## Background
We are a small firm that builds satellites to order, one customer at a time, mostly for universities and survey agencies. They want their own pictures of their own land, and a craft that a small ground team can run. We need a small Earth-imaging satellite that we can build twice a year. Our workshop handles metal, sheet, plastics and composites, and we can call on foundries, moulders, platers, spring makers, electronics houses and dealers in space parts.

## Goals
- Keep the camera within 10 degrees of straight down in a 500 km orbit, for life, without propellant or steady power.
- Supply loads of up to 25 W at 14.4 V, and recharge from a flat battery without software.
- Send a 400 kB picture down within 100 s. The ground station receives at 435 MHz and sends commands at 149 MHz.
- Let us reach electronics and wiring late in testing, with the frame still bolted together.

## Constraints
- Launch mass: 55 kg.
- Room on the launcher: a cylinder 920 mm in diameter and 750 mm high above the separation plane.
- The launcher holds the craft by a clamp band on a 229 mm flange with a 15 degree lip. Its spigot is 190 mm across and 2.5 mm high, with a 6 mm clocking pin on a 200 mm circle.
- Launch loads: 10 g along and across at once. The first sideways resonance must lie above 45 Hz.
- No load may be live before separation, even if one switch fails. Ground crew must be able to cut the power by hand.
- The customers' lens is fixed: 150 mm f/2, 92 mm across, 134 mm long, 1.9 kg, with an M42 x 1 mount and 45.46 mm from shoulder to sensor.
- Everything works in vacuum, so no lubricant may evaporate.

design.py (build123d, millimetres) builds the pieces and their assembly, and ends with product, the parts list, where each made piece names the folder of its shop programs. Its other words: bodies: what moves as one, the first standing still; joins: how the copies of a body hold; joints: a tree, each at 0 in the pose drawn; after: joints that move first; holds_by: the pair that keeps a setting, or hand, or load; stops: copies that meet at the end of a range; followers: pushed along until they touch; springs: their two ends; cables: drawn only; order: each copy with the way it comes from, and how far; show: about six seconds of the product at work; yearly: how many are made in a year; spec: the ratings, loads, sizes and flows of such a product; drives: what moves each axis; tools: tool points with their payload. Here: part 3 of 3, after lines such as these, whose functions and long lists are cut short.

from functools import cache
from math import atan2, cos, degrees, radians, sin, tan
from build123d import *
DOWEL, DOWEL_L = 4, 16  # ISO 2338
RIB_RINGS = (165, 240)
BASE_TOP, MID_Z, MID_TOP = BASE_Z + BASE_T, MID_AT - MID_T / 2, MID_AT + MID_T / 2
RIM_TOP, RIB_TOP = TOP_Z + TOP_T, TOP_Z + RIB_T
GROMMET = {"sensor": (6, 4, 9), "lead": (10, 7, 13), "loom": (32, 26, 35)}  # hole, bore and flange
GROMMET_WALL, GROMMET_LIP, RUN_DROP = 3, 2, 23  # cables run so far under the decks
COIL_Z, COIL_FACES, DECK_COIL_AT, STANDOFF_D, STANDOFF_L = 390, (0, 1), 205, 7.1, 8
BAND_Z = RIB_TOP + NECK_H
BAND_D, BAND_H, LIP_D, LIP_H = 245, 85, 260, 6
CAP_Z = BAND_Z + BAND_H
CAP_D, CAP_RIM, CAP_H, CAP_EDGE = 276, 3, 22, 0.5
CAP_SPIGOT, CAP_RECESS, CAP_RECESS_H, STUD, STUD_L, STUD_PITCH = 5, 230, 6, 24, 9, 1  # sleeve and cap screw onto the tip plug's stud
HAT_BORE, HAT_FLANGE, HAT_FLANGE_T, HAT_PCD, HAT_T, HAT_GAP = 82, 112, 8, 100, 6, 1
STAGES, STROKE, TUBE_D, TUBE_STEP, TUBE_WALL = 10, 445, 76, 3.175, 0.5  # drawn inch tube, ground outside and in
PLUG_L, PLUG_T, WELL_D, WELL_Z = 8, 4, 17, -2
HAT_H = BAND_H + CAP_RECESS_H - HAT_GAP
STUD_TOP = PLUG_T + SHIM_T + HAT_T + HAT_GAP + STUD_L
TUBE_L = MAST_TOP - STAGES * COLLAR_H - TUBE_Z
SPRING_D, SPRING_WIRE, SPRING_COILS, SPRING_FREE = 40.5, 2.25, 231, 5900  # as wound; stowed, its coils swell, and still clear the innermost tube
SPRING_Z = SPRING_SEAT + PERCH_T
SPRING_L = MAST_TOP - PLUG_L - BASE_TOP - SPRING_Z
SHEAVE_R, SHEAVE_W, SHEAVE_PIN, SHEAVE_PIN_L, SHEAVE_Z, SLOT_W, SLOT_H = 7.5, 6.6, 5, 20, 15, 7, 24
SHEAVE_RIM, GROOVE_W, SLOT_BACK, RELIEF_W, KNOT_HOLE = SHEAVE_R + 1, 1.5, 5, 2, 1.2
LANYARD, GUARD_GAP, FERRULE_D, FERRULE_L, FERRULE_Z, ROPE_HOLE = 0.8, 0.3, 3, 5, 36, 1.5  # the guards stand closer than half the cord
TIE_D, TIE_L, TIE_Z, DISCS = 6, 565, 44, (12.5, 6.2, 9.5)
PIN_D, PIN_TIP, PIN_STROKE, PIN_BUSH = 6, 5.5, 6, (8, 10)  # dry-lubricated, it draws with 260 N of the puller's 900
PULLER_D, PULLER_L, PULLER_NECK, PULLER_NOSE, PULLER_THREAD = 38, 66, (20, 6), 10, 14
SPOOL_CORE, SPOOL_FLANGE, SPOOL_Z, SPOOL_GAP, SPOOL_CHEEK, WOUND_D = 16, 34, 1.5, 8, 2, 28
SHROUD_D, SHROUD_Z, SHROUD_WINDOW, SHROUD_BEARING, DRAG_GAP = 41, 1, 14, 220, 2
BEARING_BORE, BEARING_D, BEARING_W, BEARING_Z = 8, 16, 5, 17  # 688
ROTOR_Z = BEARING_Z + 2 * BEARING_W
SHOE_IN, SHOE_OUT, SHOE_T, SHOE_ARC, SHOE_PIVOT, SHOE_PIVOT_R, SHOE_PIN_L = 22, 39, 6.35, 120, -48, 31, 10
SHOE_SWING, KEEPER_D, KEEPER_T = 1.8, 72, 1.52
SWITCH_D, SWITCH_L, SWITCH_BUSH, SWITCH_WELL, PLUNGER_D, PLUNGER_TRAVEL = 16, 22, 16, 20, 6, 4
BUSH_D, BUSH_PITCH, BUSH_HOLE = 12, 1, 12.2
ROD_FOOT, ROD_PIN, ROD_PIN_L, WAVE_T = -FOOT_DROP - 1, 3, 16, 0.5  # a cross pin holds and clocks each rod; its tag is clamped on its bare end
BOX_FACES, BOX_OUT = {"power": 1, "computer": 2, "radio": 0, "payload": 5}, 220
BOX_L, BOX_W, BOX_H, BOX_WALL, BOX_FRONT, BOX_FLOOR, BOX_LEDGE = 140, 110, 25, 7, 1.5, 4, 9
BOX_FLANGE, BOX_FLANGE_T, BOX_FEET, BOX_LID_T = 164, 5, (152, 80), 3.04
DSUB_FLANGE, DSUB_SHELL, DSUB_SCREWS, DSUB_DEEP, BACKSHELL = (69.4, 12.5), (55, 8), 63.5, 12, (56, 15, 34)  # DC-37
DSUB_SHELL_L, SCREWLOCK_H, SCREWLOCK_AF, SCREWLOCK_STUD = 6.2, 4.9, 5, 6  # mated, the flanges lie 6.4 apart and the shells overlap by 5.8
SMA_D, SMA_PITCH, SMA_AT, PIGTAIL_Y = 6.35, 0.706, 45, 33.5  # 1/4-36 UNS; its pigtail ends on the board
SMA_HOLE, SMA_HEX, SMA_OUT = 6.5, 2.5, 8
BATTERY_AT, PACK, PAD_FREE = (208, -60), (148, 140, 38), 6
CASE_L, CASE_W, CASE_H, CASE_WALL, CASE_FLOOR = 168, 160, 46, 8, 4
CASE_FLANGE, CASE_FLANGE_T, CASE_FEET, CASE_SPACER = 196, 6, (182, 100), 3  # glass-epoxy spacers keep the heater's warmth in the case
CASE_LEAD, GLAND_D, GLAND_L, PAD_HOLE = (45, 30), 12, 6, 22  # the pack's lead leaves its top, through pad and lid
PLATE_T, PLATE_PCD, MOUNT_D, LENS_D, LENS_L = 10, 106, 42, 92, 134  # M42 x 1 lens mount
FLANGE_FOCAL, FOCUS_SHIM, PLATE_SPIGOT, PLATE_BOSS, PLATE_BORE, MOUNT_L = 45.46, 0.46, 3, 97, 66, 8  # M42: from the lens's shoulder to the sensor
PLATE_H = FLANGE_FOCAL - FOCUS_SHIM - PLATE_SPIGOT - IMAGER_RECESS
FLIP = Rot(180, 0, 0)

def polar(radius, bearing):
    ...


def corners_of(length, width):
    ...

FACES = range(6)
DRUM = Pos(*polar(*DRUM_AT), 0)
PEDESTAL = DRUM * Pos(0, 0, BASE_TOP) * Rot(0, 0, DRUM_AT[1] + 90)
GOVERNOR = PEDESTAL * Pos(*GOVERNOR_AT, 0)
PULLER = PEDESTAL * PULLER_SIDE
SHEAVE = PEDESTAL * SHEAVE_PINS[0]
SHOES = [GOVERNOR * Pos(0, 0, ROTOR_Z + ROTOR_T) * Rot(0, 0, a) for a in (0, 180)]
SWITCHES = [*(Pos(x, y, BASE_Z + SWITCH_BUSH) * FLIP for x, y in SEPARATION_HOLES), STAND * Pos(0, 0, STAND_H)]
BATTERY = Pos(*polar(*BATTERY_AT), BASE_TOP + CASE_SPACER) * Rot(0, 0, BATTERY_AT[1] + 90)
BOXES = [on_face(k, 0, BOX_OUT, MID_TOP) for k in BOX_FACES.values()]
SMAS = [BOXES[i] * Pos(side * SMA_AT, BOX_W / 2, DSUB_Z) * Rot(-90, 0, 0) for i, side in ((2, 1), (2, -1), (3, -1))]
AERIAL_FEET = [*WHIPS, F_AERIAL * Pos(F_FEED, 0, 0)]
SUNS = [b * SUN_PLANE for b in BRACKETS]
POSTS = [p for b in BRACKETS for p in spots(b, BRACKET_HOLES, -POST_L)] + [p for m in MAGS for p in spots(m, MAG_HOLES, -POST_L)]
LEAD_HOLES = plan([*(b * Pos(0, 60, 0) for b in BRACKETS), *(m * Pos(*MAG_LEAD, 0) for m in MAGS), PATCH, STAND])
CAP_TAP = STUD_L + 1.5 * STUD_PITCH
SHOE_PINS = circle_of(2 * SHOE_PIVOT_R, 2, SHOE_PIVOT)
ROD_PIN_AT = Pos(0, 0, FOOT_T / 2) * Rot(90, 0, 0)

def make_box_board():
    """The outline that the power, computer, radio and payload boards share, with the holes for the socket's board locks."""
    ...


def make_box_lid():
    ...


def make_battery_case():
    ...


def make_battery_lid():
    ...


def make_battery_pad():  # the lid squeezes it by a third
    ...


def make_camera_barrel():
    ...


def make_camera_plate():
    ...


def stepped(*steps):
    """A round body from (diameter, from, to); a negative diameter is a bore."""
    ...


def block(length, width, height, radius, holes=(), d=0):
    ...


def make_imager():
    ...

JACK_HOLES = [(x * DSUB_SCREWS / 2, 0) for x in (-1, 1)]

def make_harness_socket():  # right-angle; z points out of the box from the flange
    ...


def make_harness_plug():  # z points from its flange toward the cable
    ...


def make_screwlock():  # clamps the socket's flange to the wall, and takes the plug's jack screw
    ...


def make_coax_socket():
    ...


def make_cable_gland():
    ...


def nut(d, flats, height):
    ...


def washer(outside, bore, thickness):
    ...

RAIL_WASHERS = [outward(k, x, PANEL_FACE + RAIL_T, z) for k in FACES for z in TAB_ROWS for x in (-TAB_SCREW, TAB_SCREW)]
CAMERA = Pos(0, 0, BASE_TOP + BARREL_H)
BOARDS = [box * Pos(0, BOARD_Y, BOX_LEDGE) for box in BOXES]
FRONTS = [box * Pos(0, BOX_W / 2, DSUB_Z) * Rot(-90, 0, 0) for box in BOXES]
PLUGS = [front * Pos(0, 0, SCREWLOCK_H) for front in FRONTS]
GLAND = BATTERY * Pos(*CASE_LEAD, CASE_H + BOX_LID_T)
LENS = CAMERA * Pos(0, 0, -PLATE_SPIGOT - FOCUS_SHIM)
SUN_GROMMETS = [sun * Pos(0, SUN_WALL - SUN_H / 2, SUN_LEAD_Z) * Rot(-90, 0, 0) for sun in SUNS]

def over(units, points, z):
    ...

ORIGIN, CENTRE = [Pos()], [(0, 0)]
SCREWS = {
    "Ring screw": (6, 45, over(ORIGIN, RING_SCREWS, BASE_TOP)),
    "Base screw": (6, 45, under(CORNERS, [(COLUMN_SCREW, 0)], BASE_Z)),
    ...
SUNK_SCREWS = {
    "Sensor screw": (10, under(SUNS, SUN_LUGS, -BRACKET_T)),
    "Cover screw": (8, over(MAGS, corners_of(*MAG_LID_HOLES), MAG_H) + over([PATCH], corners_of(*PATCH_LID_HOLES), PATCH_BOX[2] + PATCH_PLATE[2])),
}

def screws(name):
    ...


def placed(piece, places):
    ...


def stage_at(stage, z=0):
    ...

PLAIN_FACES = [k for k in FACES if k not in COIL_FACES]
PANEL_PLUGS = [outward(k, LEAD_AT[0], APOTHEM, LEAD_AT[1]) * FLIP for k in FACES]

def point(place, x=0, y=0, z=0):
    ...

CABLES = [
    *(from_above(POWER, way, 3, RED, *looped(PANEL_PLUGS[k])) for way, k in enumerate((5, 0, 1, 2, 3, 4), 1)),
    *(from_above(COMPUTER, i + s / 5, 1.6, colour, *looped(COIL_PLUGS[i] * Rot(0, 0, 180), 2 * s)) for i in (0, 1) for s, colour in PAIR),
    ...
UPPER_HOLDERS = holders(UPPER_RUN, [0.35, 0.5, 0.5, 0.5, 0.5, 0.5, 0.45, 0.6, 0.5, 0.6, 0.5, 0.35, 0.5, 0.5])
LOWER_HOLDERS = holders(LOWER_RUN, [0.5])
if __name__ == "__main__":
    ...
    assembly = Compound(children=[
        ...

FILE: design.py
        BOARDS[2] * make_box_board(),  # Radio board-1
        BOARDS[3] * make_box_board(),  # Payload board-1
        *placed(make_box_lid(), over(BOXES, CENTRE, BOX_H)),  # Box lid
        *placed(make_harness_socket(), over(FRONTS, CENTRE, -BOX_FRONT)),  # Harness socket
        *placed(make_screwlock(), over(FRONTS, JACK_HOLES, 0)),  # Screwlock
        *placed(make_harness_plug(), PLUGS),  # Harness plug
        *placed(make_coax_socket(), SMAS),  # Coax socket
        *placed(nut(SMA_D, 8, 2), SMAS),  # Coax nut
        BATTERY * make_battery_case(),  # Battery case-1
        *placed(washer(14, 5.3, CASE_SPACER), over([BATTERY], corners_of(*CASE_FEET), -CASE_SPACER)),  # Battery spacer
        GLAND * make_cable_gland(),  # Cable gland-1
        GLAND * Pos(0, 0, -BOX_LID_T) * FLIP * nut(GLAND_D, 15, 2.8),  # Gland nut-1
        BATTERY * Pos(0, 0, CASE_FLOOR) * block(*PACK, 9),  # Battery-1
        BATTERY * Pos(0, 0, CASE_FLOOR + PACK[2]) * make_battery_pad(),  # Battery pad-1
        BATTERY * Pos(0, 0, CASE_H) * make_battery_lid(),  # Battery lid-1
        Pos(0, 0, BASE_TOP) * make_camera_barrel(),  # Camera barrel-1
        CAMERA * make_camera_plate(),  # Camera plate-1
        LENS * stepped((LENS_D, -LENS_L, -40), (70, -40, 0), (MOUNT_D, 0, 7), (8 - LENS_D, -LENS_L, 10 - LENS_L), (-34, 0, 7)),  # Lens-1
        LENS * washer(52, MOUNT_D + 0.2, FOCUS_SHIM),  # Focus shim-1
        CAMERA * Pos(0, 0, PLATE_H) * make_imager(),  # Imager-1
        *screws("Ring screw"),  # Ring screw
        *screws("Base screw"),  # Base screw
        *screws("Middle deck screw"),  # Middle deck screw
        *screws("Top deck screw"),  # Top deck screw
        *screws("Panel screw"),  # Panel screw
        *screws("Band screw"),  # Band screw
        *screws("Rail screw"),  # Rail screw
        *screws("Coil screw"),  # Coil screw
        *screws("Pedestal screw"),  # Pedestal screw
        *screws("Sole screw"),  # Sole screw
        *screws("Sleeve screw"),  # Sleeve screw
        *screws("Governor screw"),  # Governor screw
        *screws("Neck screw"),  # Neck screw
        *screws("Guide screw"),  # Guide screw
        *screws("Stand screw"),  # Stand screw
        *screws("Insulator screw"),  # Insulator screw
        *screws("Aerial screw"),  # Aerial screw
        *screws("F aerial screw"),  # F aerial screw
        *screws("Splitter screw"),  # Splitter screw

        *screws("Patch pedestal screw"),  # Patch pedestal screw
        *screws("Bracket screw"),  # Bracket screw
        *screws("Magnetometer screw"),  # Magnetometer screw
        *screws("Sensor board screw"),  # Sensor board screw
        *screws("Sensor lid screw"),  # Sensor lid screw
        *screws("Box screw"),  # Box screw
        *screws("Board screw"),  # Board screw
        *screws("Lid screw"),  # Lid screw
        *screws("Jack screw"),  # Jack screw
        *screws("Battery screw"),  # Battery screw
        *screws("Barrel screw"),  # Barrel screw
        *screws("Camera plate screw"),  # Camera plate screw
        *screws("Imager screw"),  # Imager screw
        *screws("Sensor screw"),  # Sensor screw
        *screws("Cover screw"),  # Cover screw
    ])


# Order of assembly
ABOVE, BELOW = [0, 0, 1], [0, 0, -1]
PATCH_GROMMET = f"Lead grommet-{len(LEAD_HOLES) + 1}"


def named(piece, count, unit=0):
    """The copies of a piece that belong to one unit, where each unit has that many."""
    return [f"{piece}-{unit * count + i + 1}" for i in range(count)]


HOLDERS = named("Cable holder", len(UPPER_HOLDERS + LOWER_HOLDERS))


def axis(place, sign=1):
    return [round(sign * c, 6) for c in place.z_axis.direction]


def put(copies, way=ABOVE, travel=30):
    return {"put": [copies] if isinstance(copies, str) else copies, "from": way, "travel": travel}


def fasten(name, count=None, unit=0, first=None):
    """Drives a set of screws that point one way."""
    length, places = (SCREWS.get(name) or SUNK_SCREWS[name])[-2:]
    count = count or len(places)
    first = unit * count if first is None else first
    return put([f"{name}-{first + i + 1}" for i in range(count)], axis(places[first]), length + 12)


def unit(name, base, steps, way=ABOVE, travel=40):
    """Built aside on its base piece, then put in."""
    return [{"group": name, "steps": [{"put": [base]}, *steps]}, put("@" + name, way, travel)]


def each(build, numbers):
    return [step for n in numbers for step in build(n)]


def panel_of(face):
    return f"Coil panel-{COIL_FACES.index(face) + 1}" if face in COIL_FACES else f"Side panel-{PLAIN_FACES.index(face) + 1}"


def column_steps(k):
    return unit(f"column {k + 1}", f"Column-{k + 1}", [put(f"Dowel-{k + 1}", BELOW), put(f"Dowel-{k + 7}")])


def box_steps(i):
    board = f"{list(BOX_FACES)[i].capitalize()} board-1"
    from_inside = [axis(PLUGS[i], -BOX_FRONT - SMA_OUT - 0.1), [0, 0, BOX_H]]
    coax = [step for n in {2: (1, 2), 3: (3,)}.get(i, ()) for step in ({"put": [f"Coax socket-{n}"], "path": from_inside}, put(f"Coax nut-{n}", axis(PLUGS[i]), 15))]
    steps = [*unit(f"card {i + 1}", board, [put(f"Harness socket-{i + 1}")]), put(named("Screwlock", 2, i), axis(PLUGS[i]), 15), fasten("Board screw", 4, i), *coax,
             put(f"Box lid-{i + 1}"), fasten("Lid screw", 6, i)]
    return [*unit(f"box {i + 1}", f"Electronics box-{i + 1}", steps), fasten("Box screw", 4, i), put(f"Harness plug-{i + 1}", axis(PLUGS[i]), 15), fasten("Jack screw", 2, i)]


def sun_sensor_steps(i):
    out = axis(SUNS[i])
    head = [put(f"Sensor grommet-{i + 1}", axis(SUN_GROMMETS[i]), 10), put(f"Sun sensor board-{i + 1}", out), fasten("Sensor board screw", 4, i),
            put(f"Sun sensor lid-{i + 1}", out), fasten("Sensor lid screw", 4, i), put(f"Sensor window-{i + 1}", out),
            put(f"Sensor bracket-{i + 1}", axis(SUNS[i], -1)), fasten("Sensor screw", 3, i)]
    return [*unit(f"sun sensor {i + 1}", f"Sun sensor housing-{i + 1}", head), fasten("Bracket screw", 2, i)]


def magnetometer_steps(i):
    inside = [put(f"Sensor grommet-{i + 4}"), put(f"Magnetometer board-{i + 1}"), fasten("Sensor board screw", 4, 3 + i),
              put(f"Magnetometer lid-{i + 1}"), fasten("Cover screw", 4, i)]
    return [*unit(f"magnetometer {i + 1}", f"Magnetometer box-{i + 1}", inside), fasten("Magnetometer screw", 2, i)]


def stage_steps(n):
    """A tube with its foot bonded and cleaned goes in from below. Its collar is bonded while it is still empty, so the squeezed-out adhesive is swabbed off from the far end."""
    return [*unit(f"stage {n}", f"Mast tube {n}-1", [put(f"Mast foot {n}-1", BELOW, 60)], BELOW, TUBE_L + 80), put(f"Mast collar {n}-1" if n < STAGES else "Tip plug-1", travel=60)]


def pinned(n):
    return [put(f"Aerial insulator-{n + 1}", BELOW), put(f"Aerial pin-{n + 1}", axis(AERIAL_FEET[n] * ROD_PIN_AT))]


def panel_steps(k):
    out, inward = axis(PANEL_PLUGS[k], -1), axis(PANEL_PLUGS[k])
    coil = [put(named("Standoff", 4, k), out), put(f"Torque coil-{k + 1}", inward), fasten("Coil screw", 4, k), put(f"Coil plug-{k + 1}", inward)] if k in COIL_FACES else []
    steps = [*coil, put(f"Insulating film-{k + 1}", out, 5), put(named("Solar cell", 36, k), out, 5), put(f"Panel plug-{k + 1}", inward, 15)]
    return [*unit(f"panel {k + 1}", panel_of(k), steps, out), put(named("Panel washer", 6, k) + named("Band spacer", 3, k), out, 10), fasten("Panel screw", 6, k), fasten("Band screw", 3, k)]


def switch(n):
    return [f"Switch-{n}", f"Plunger-{n}"]


ORDER = [
    {"put": ["Launcher ring-1"]}, put(["Dowel-13", "Dowel-14"]), put("Base deck-1"), fasten("Ring screw"),  # from here on it stands on three legs, open from below
    put(switch(1), travel=70), put(switch(2), travel=70),
    put(named("Governor post", 3)),
    *unit("governor", "Governor drum-1", [
        put(["Bearing outer ring-1", "Bearing inner ring-1"]), put(["Bearing outer ring-2", "Bearing inner ring-2"]),
        *unit("spool", "Spool-1", [{"put": ["Wound lanyard-1"], "in_place": "wound"}, put("Drag spring-1", travel=40)], BELOW, 60),
        *unit("rotor", "Governor rotor-1", [put(named("Shoe pin", 2)), put(named("Governor shoe", 2))]), put("Shoe keeper-1"), put("Spool nut-1")]),
    fasten("Governor screw"),
    put(named("Battery spacer", 4)),
    *unit("battery", "Battery case-1", [
        put("Battery-1", travel=50), put("Battery pad-1"), *unit("battery lid", "Battery lid-1", [put("Cable gland-1"), put("Gland nut-1", BELOW)]), fasten("Lid screw", 6, 4)]),
    fasten("Battery screw"),
    put("Torque coil-3"), fasten("Coil screw", 4, 2), put("Coil plug-3"),
    put("Camera barrel-1"), fasten("Barrel screw"),
    *unit("camera", "Camera plate-1", [put("Focus shim-1", BELOW), put("Lens-1", BELOW), put("Imager-1"), fasten("Imager screw")], travel=150), fasten("Camera plate screw"),
    *each(column_steps, FACES), fasten("Base screw"),
    *unit("middle deck", "Middle deck-1", [put("Loom grommet-1"), put(HOLDERS[len(UPPER_HOLDERS):], BELOW)], travel=220), fasten("Middle deck screw"),
    *each(box_steps, range(4)),
    *unit("top deck", "Top deck-1", [
        put(named("Lead grommet", len(LEAD_HOLES))), put("Splitter-1", BELOW), fasten("Splitter screw"), put("Isolation socket-1", BELOW), put("Bush nut-1"),
        *each(lambda n: unit(f"whip {n + 1}", f"Whip-{n + 1}", pinned(n)), range(4)), *unit("F aerial", "F aerial-1", [put("Feed post-1", BELOW), *pinned(4)]),
        fasten("Insulator screw"), fasten("F aerial screw"),
        *each(lambda n: [put(named("Solder tag", 5, n), BELOW), put(named("Tag washer", 5, n), BELOW), fasten("Aerial screw", 5, n)], (1, 0)),  # the braids' tags, then the rods'
        put(HOLDERS[:len(UPPER_HOLDERS)], BELOW)], travel=60),
    fasten("Top deck screw"),
    *unit("patch pedestal", "Patch pedestal-1", [put(PATCH_GROMMET, BELOW)]), fasten("Patch pedestal screw"), put("Patch aerial-1"), fasten("Cover screw", 4, 2),
    put(named("Sensor post", len(POSTS))), *each(sun_sensor_steps, range(3)), *each(magnetometer_steps, range(2)),
    *unit("mast", "Mast tube 0-1", [
        put("Mast sole-1", BELOW), put("Mast collar 0-1", travel=60), *each(stage_steps, range(1, STAGES + 1)),
        *unit("tie rod", "Lock head-1", [put("Lanyard ferrule-1"), put("Tie rod-1"), put("Stop nut-1", travel=40)], BELOW, TIE_L + 30), put("Disc springs-1"), put("Tie nut-1"),
        put("Boom spring-1", BELOW, TUBE_L + 70),  # fed into the opened boom, which is then pushed shut and held by the service pin
        *unit("pedestal", "Mast pedestal-1", [
            put("Sheave-1", BELOW), put(named("Sheave pin", 2), axis(SHEAVE), 60), put("Pin bush-1", axis(PULLER), 40), put("Spring perch-1")], BELOW),
        fasten("Sole screw")], travel=RIM_TOP),
    fasten("Pedestal screw"), put(["Pin puller-1", "Release pin-1"], axis(PULLER), 45),  # the service pin, a shop tool, comes out before the panels go on
    put("Mast guide-1", travel=200), fasten("Guide screw"),
    *unit("boom switch", "Switch stand-1", [put(switch(3), BELOW, 50), put("Bush nut-2", travel=45)]), fasten("Stand screw"),
    *unit("neck", "Drum neck-1", [put("Neck liner-1", travel=100)], travel=200), fasten("Neck screw"),
    put("Tip shim-1"), *unit("tip mass", "Drum band-1", [put("Tip sleeve-1", travel=100), fasten("Sleeve screw")], travel=120),
    put("Drum cap-1"),  # it covers the tie nut, which is tightened first
    *each(panel_steps, FACES),
    *(put(f"Corner rail-{k + 1}", [*polar(1, 60 * k - 60), 0], 20) for k in FACES),
    *each(lambda k: [put(named("Rail washer", 4, k), axis(RAIL_WASHERS[4 * k]), 10), fasten("Rail screw", 4, k)], FACES),
    put("Isolation plug-1"),
]


# Parts list
ALLOY, SHEET, HARD, PLASTIC = "aluminium 6061-T6", "aluminium 5052-H32", "aluminium 7075-T6", "acetal (POM)"
BRIGHT = "aluminium"


def made(material, finish, *names):
    return {name: {"folder": name.lower().replace(" ", "_"), "material": material, "finish": finish} for name in names}


def bought(what, material, finish, grams, *threads):
    return {"bought": what, "material": material, "finish": finish, "grams": grams, **({"threads": list(threads)} if threads else {})}


def standard(what):
    return {"bought": what, "material": "stainless steel 304", "finish": "stainless steel"}


def thread(male, d, pitch, low, high, x=0):
    return {"male": male, "d": d, "pitch": pitch, "from": [x, 0, low], "to": [x, 0, high]}


SWITCH, PIN_PULLER = "plunger limit switch M12, long plunger, changeover, 28 V 7 A", "linear actuator (pin puller), spring-driven with shape-memory trigger, 14 V 25 W, 6 mm stroke, 900 N, MoS2-coated pin"
PIECES = {
    **made(ALLOY, BRIGHT, "Base deck", "Middle deck", "Top deck", "Column", "Drum neck", "Drum band", "Drum cap", "Mast pedestal", "Mast sole", "Spring perch", "Tip plug", "Tip sleeve", "Governor rotor", "Governor post",
           "Whip", "F aerial", "Feed post", "Patch pedestal", "Sensor post", "Sun sensor housing", "Sun sensor lid", "Magnetometer box", "Electronics box", "Battery case",
           "Camera plate", *(f"Mast tube {n}" for n in range(STAGES + 1))),
    **made(ALLOY, "grey anodised aluminium", "Governor drum", *(f"Mast collar {n}" for n in range(STAGES)), *(f"Mast foot {n + 1}" for n in range(STAGES))),
    **made(ALLOY, "black anodised aluminium", "Camera barrel"),
    **made(HARD, BRIGHT, "Launcher ring"),
    **made(SHEET, BRIGHT, "Side panel", "Coil panel", "Corner rail", "Sensor bracket", "Magnetometer lid", "Box lid", "Battery lid", "Switch stand", "Mast guide", "Shoe keeper"),
    **made(SHEET, "black paint", "Neck liner"),
    **made(PLASTIC, "white plastic", "Sheave"),
    **made(PLASTIC, "#d5d8dc plastic", "Aerial insulator"),
    **made("brass C360", "brass", "Band spacer", "Governor shoe"),
    **made("stainless steel 303", "stainless steel", "Spool"),
    **made("stainless steel 420", "stainless steel", "Lock head"),
    **made("foam", "black foam", "Battery pad"),
    **made("FR4", "green", "Power board", "Computer board", "Radio board", "Payload board", "Sun sensor board", "Magnetometer board"),
    **{name: standard(f"ISO4762 M{d}x{length}") for name, (d, length, _) in SCREWS.items()},
    **{name: standard(f"ISO10642 M3x{length}") for name, (length, _) in SUNK_SCREWS.items()},
    "Dowel": standard(f"ISO2338 {DOWEL}x{DOWEL_L}"), "Shoe pin": standard(f"ISO2338 {DOWEL}x{SHOE_PIN_L}"), "Sheave pin": standard(f"ISO2338 {SHEAVE_PIN}x{SHEAVE_PIN_L}"),
    "Spool nut": standard("ISO7040 M6"), "Bush nut": standard("ISO4035 M12x1"), "Standoff": standard(f"STANDOFF M4x{STANDOFF_L}"),
    "Aerial pin": standard(f"ISO2338 {ROD_PIN}x{ROD_PIN_L}"), "Tag washer": standard("DIN137 M4"), "Tie rod": standard(f"ROD M{TIE_D}x{TIE_L}"), "Tie nut": standard(f"ISO4032 M{TIE_D}"),
    "Stop nut": standard(f"ISO4032 M{TIE_D}"),
    "Bearing outer ring": standard("BEARING 688"), "Bearing inner ring": standard("BEARING 688"),  # ordered dry, with MoS2 on balls and races and no grease
    "Panel washer": standard("large washer ISO 7093, 4.3 x 12 x 1"), "Rail washer": standard("extra large washer ISO 7094, 5.5 x 18 x 2"),
    "Insulating film": bought("polyimide tape 0.06 with silicone adhesive, two layers", "polyimide", "#b8940c plastic", 26),
    "Solar cell": bought("triple-junction solar cell 80 x 40 with cover glass and interconnects, 2.4 V 0.5 A", "glass", "#0a0a0c gloss plastic", 4),
    **{f"{size.capitalize()} grommet": bought(f"silicone grommet for a {hole} hole in a {GROMMET_WALL} wall, bore {bore}", "silicone", "grey rubber", round(flange**2 / 350, 1))
       for size, (hole, bore, flange) in GROMMET.items()},
    "Cable holder": bought(f"bonded stand-off cable holder with tie, {RUN_DROP} high", "PA6", "white plastic", 1),
    "Cable gland": bought("cable gland M12 x 1.5 for 3 to 6.5 cable", "brass", "nickel", 14, thread(True, GLAND_D, 1.5, 0, -GLAND_L)),
    "Gland nut": bought("lock nut M12 x 1.5 for a cable gland", "brass", "nickel", 2, thread(False, GLAND_D, 1.5, 0, 2.8)),
    "Battery spacer": bought(f"glass-epoxy washer 5.3 x 14 x {CASE_SPACER}", "FR4", "#9aa86a plastic", 0.7),
    "Coil plug": bought("Micro-D 9 connector, mated pair", "aluminium", "nickel", 5),
    "Panel plug": bought("Micro-D 9 connector, mated pair", "aluminium", "nickel", 5),  # plug and socket as one block, potted over the panel's lead hole
    "Torque coil": bought("potted air-core torque coil 230 x 125, 14 V 2 W, 100 ohm", "copper", "copper", 380),
    "Boom spring": bought(f"compression spring {SPRING_WIRE} x {SPRING_D} x {SPRING_FREE}, {SPRING_COILS} coils, preset", "stainless spring steel 301", "stainless steel", 890),
    "Wound lanyard": bought(f"braided aramid cord {LANYARD} mm, 4.9 m, 600 N", "PA6", "#d8c050 plastic", 3),
    "Drag spring": bought(f"wave spring 10.4 x 20, 3 high when free, 5 N at {DRAG_GAP}", "stainless spring steel 301", "stainless steel", 0.5),
    "Disc springs": bought("disc spring stack, five pairs of 12.5 x 6.2 x 0.7 between thrust washers, 10.5 high when free, 1200 N at 9.5", "stainless spring steel 301", "stainless steel", 6),
    "Pin bush": bought(f"PTFE-lined dry bush {PIN_D} x {PIN_BUSH[0]} x {PIN_BUSH[1]}", "phosphor bronze", "brass", 1.7),
    "Tip shim": bought("laminated shim 24.4 x 45 x 2, peels in steps of 0.05", "stainless steel 304", "stainless steel", 9),
    "Lanyard ferrule": bought(f"crimp ferrule for {LANYARD} mm cord", "copper", "copper", 0.3),
    "Pin puller": bought(PIN_PULLER, "stainless steel 304", "stainless steel", 230, thread(True, PULLER_THREAD, 1, 0, -PULLER_NOSE)),
    "Release pin": bought(PIN_PULLER, "stainless steel 420", "stainless steel", 12),
    "Switch": bought(SWITCH, "stainless steel 304", "nickel", 30, thread(True, BUSH_D, BUSH_PITCH, 0, SWITCH_BUSH)),
    "Plunger": bought(SWITCH, "stainless steel 304", "stainless steel", 10),
    "Isolation socket": bought("M12 panel socket, 4 ways, 12 A", "brass", "nickel", 25, thread(True, BUSH_D, BUSH_PITCH, 0, 17)),
    "Isolation plug": bought("M12 shorting plug, 12 A", "aluminium", "nickel", 6, thread(False, BUSH_D, BUSH_PITCH, 11, 17)),
    "Solder tag": bought("solder tag M4", "brass", "tin", 0.6),
    "Splitter": bought("four-way quadrature splitter 435 MHz, 50 ohm", "aluminium", "nickel", 80),
    "Patch aerial": bought("GNSS patch antenna 84 x 66 with SMA socket", "aluminium", BRIGHT, 35),
    "Sensor window": bought("neutral density filter 44 x 3, its back chromed but for a 0.8 pinhole", "glass", "#0c0c10 gloss plastic", 11),
    "Harness socket": bought("D-sub 37 connector, right-angle, 5 A a way", "steel", "nickel", 22, *(thread(False, 3, 0.5, 0, -DSUB_DEEP, x) for x, _ in JACK_HOLES)),
    "Screwlock": bought("D-sub female screwlock M3", "stainless steel 304", "stainless steel", 1, thread(True, 3, 0.5, 0, -SCREWLOCK_STUD), thread(False, 3, 0.5, 0.3, SCREWLOCK_H)),
    "Harness plug": bought("D-sub 37 cable plug with backshell, 5 A a way", "aluminium", "nickel", 45),
    "Coax socket": bought("SMA bulkhead socket, 50 ohm", "brass", "gold", 4, thread(True, SMA_D, SMA_PITCH, -BOX_FRONT, SMA_OUT)),
    "Coax nut": bought("panel nut 1/4-36", "brass", "gold", 0.5, thread(False, SMA_D, SMA_PITCH, 0, 2)),
    "Battery": bought("lithium-ion battery pack 4S8P, 14.4 V 20 Ah, with protection circuit, two thermistors, 7 W foil heater with 30 C thermostat, and lifting strap", "steel", "blue plastic", 1600),
    "Lens": bought("telephoto lens 150 mm f/2, M42 x 1", "glass", "black paint", 1900, thread(True, MOUNT_D, 1, 0, 7)),
    "Focus shim": bought("precision shim ring 42.2 x 52, chosen on the collimator in steps of 0.01", "stainless steel 304", "stainless steel", 3),
    "Imager": bought("CMOS camera head 5 V 2 W, 4 megapixels, with JPEG compression", "aluminium", "black paint", 250),
}
PIECES["Drum cap"]["threads"] = [thread(False, STUD, STUD_PITCH, CAP_RECESS_H, CAP_RECESS_H + CAP_TAP)]
PIECES["Tip sleeve"]["threads"] = [thread(False, STUD, STUD_PITCH, HAT_H - HAT_T, HAT_H)]
PIECES["Tip plug"]["threads"] = [thread(True, STUD, STUD_PITCH, PLUG_T + RELIEF_W, STUD_TOP)]

BOOM = range(1, STAGES + 1)
CHAIN = ["frame", *(f"stage {n}" for n in BOOM[:-1]), "tip"]
STAGE_SECONDS = 0.3


def paid_out(stages):
    """The boom with this many stages out, innermost first; the lanyard turns the spool and the sheave."""
    length = stages * STROKE
    return {f"boom {STAGES + 1 - stages}": STROKE, "spool": round(-degrees(4 * length / (WOUND_D + SPOOL_CORE))), "sheave": round(degrees(length / SHEAVE_R))}


product = {
    "name": "Microsatellite",
    "yearly": 2,
    "pieces": PIECES,
    "bodies": {
        "frame": ["Base deck-1"],
        "tip": [f"Mast tube {STAGES}-1", f"Mast foot {STAGES}-1", "Tip plug-1", "Lanyard ferrule-1", "Tip shim-1", "Tip sleeve-1", "Drum band-1", "Drum cap-1",
                "Lock head-1", "Tie rod-1", "Disc springs-1", "Tie nut-1", "Stop nut-1", *named("Sleeve screw", 4)],
        **{f"stage {n}": [f"Mast {part} {n}-1" for part in ("tube", "foot", "collar")] for n in BOOM[:-1]},
        "release pin": ["Release pin-1"],
        "sheave": ["Sheave-1"],
        "spool": ["Spool-1", "Wound lanyard-1", "Drag spring-1", "Governor rotor-1", "Shoe keeper-1", "Spool nut-1", *named("Shoe pin", 2), *named("Bearing inner ring", 2)],
        **{f"shoe {n}": [f"Governor shoe-{n}"] for n in (1, 2)},
        **{f"plunger {n}": [f"Plunger-{n}"] for n in (1, 2, 3)},
    },
    "joins": [
        *([f"Dowel-{i + 1}", f"Column-{i % 6 + 1}" if i < 12 else "Launcher ring-1", "press"] for i in range(14)),
        *([holder, "Top deck-1" if i < len(UPPER_HOLDERS) else "Middle deck-1", "glue"] for i, holder in enumerate(HOLDERS)),
        *([f"{piece}-{k + 1}", panel_of(k), "glue"] for k in FACES for piece in ("Insulating film", "Panel plug")),
        *([cell, f"Insulating film-{k + 1}", "glue"] for k in FACES for cell in named("Solar cell", 36, k)),
        *([standoff, panel_of(k), "press"] for k in COIL_FACES for standoff in named("Standoff", 4, k)),
        ["Neck liner-1", "Drum neck-1", "glue"], ["Mast tube 0-1", "Mast sole-1", "glue"], ["Tip plug-1", f"Mast tube {STAGES}-1", "glue"],
        *([f"Mast {part} {n}-1", f"Mast tube {n}-1", "glue"] for i in range(STAGES) for part, n in (("collar", i), ("foot", i + 1))),
        ["Battery pad-1", "Battery-1", "glue"], ["Wound lanyard-1", "Spool-1", "linked"],  # knotted through the cheek
        *([piece, "Mast pedestal-1", "press"] for piece in (*named("Sheave pin", 2), "Pin bush-1")),
        *([f"Aerial pin-{i + 1}", rod, "press"] for i, rod in enumerate((*named("Whip", 4), "Feed post-1"))),
        *([f"Coil plug-{n}", f"Torque coil-{n}", "glue"] for n in (1, 2, 3)),
        *([pin, "Governor rotor-1", "press"] for pin in named("Shoe pin", 2)),
        *([ring, "Governor drum-1", "glue"] for ring in named("Bearing outer ring", 2)),  # retaining compound
        ["Feed post-1", "F aerial-1", "weld"],  # TIG, round the spigot
        *([f"Sensor window-{n}", f"Sun sensor lid-{n}", "glue"] for n in (1, 2, 3)),
        *([f"Harness socket-{i + 1}", f"{name.capitalize()} board-1", "solder"] for i, name in enumerate(BOX_FACES)),
    ],
    "joints": [
        {"name": "release", "type": "slide", "on": "frame", "moves": "release pin", "at": list(point(PULLER)), "axis": axis(PULLER), "range": [0, PIN_STROKE]},
        *({"name": f"boom {n}", "type": "slide", "on": CHAIN[n - 1], "moves": CHAIN[n], "at": list(point(stage_at(n - 1, TUBE_L))), "axis": ABOVE, "range": [0, STROKE],
           "after": {"release": PIN_STROKE}} for n in BOOM),  # 4450 in all
        {"name": "sheave", "type": "hinge", "on": "frame", "moves": "sheave", "at": list(point(SHEAVE)), "axis": axis(SHEAVE)},
        {"name": "spool", "type": "hinge", "on": "frame", "moves": "spool", "at": list(point(GOVERNOR, z=ROTOR_Z - BEARING_W)), "axis": ABOVE,
         "holds_by": ["Drag spring-1", "Governor drum-1"]},  # 0.5 N on the cord keeps its turns snug
        *({"name": f"shoe {i + 1}", "type": "hinge", "on": "spool", "moves": f"shoe {i + 1}", "at": list(point(shoe, *SHOE_PINS[0], SHOE_T / 2)), "axis": ABOVE,
           "range": [-SHOE_SWING, SHOE_SWING], "holds_by": "load"} for i, shoe in enumerate(SHOES)),
        *({"name": f"separation {n}", "type": "slide", "on": "frame", "moves": f"plunger {n}", "at": list(point(SWITCHES[n - 1])), "axis": BELOW,
           "range": [0, PLUNGER_TRAVEL], "holds_by": "load"} for n in (1, 2)),
        {"name": "boom switch", "type": "slide", "on": "frame", "moves": "plunger 3", "at": list(point(SWITCHES[2])), "axis": ABOVE, "range": [0, PLUNGER_TRAVEL]},
    ],
    "followers": [{"joint": "boom switch", "between": ["Plunger-3", "Drum band-1"], "toward": 1}],
    "stops": [{"joint": f"boom {n}", "at": STROKE, "between": [f"Mast foot {n}-1", f"Mast collar {n - 1}-1"]} for n in BOOM],
    "springs": [{"copy": "Boom spring-1", "from": ["frame", list(point(PEDESTAL, z=SPRING_Z))], "to": ["tip", list(point(PEDESTAL, z=SPRING_Z + SPRING_L))]}],
    "drives": [{"joint": "release", "by": ["Pin puller-1", "Release pin-1"], "rated": 900, "peak": 900, "speed": 60}],
    "tools": [{"on": "Drum cap-1", "at": list(point(DRUM, z=CAP_Z + CAP_H)), "payload_kg": 0}],  # the boom carries only its own tip mass
    # Array, 21 V: four strings of nine cells give 2 A a face, 4 A at most in all. The strings' ribbons are left off
    # It charges the battery by the panel leads, a blocking diode for each face and the power board's regulator: 16.4 V, 4 A, only from 0 to 45 C, with no help from software.
    # Bus, 14.4 V 4 A: battery, 7 A fuse, isolation plug, and the two separation switches in series. The plug parts battery, regulator and bus, so with it out sunlight powers no load.
    # Battery heater, 0.5 A: a transistor on the power board, by the pack's second thermistor; both run in the battery's lead.
    # Pin puller, 1.8 A: arm and fire transistors on the power board, its own lead. Three torque coils, 0.15 A each: bridges on the computer board, own leads.
    # 5 V 1.7 A: converter on the power board, red links to the radio and payload boxes; the camera hangs on the payload board.
    # 3.3 V 0.1 A: converter on the computer board, fed from the bus by its red link, for three sun sensors, two magnetometers and the boom switch, each on its own lead.
    # Coaxial leads: the radio board's 2 W amplifier to the splitter and four whips, its 149 MHz receiver to the F aerial; payload board to the patch aerial.
    # At each whip and at the F aerial the core goes to the rod's tag, and the braid's tail to a tag on the deck, which is their ground plane.
    "cables": CABLES,
    "order": ORDER,
    "show": [
        {"move": {"separation 1": PLUNGER_TRAVEL, "separation 2": PLUNGER_TRAVEL}, "seconds": 0.5},
        {"move": {"release": PIN_STROKE}, "seconds": 0.4},
        {"move": {"boom 10": 150, "shoe 1": -SHOE_SWING, "shoe 2": -SHOE_SWING}, "seconds": 1.2},
        *({"move": paid_out(n), "seconds": STAGE_SECONDS, "steady": True} for n in BOOM),
    ],
    "spec": {"grams": 55000, "volts": 14.4, "watts": 25, "hot": {"Battery-1": 30}, "loads": [
        {"on": "Drum band-1", "newtons": 280, "way": [1, 0, 0], "at": list(point(DRUM, -BAND_D / 2, 0, BAND_Z + BAND_H / 2))},
        {"on": "Battery case-1", "newtons": 280, "way": ABOVE, "at": list(point(BATTERY, z=CASE_FLOOR))},
        {"on": "Top deck-1", "newtons": 1200, "way": BELOW, "at": [0, 0, RIB_TOP]},
        {"on": "Middle deck-1", "newtons": 1000, "way": BELOW, "at": [RIB_RINGS[0], 0, MID_TOP]}]},
}
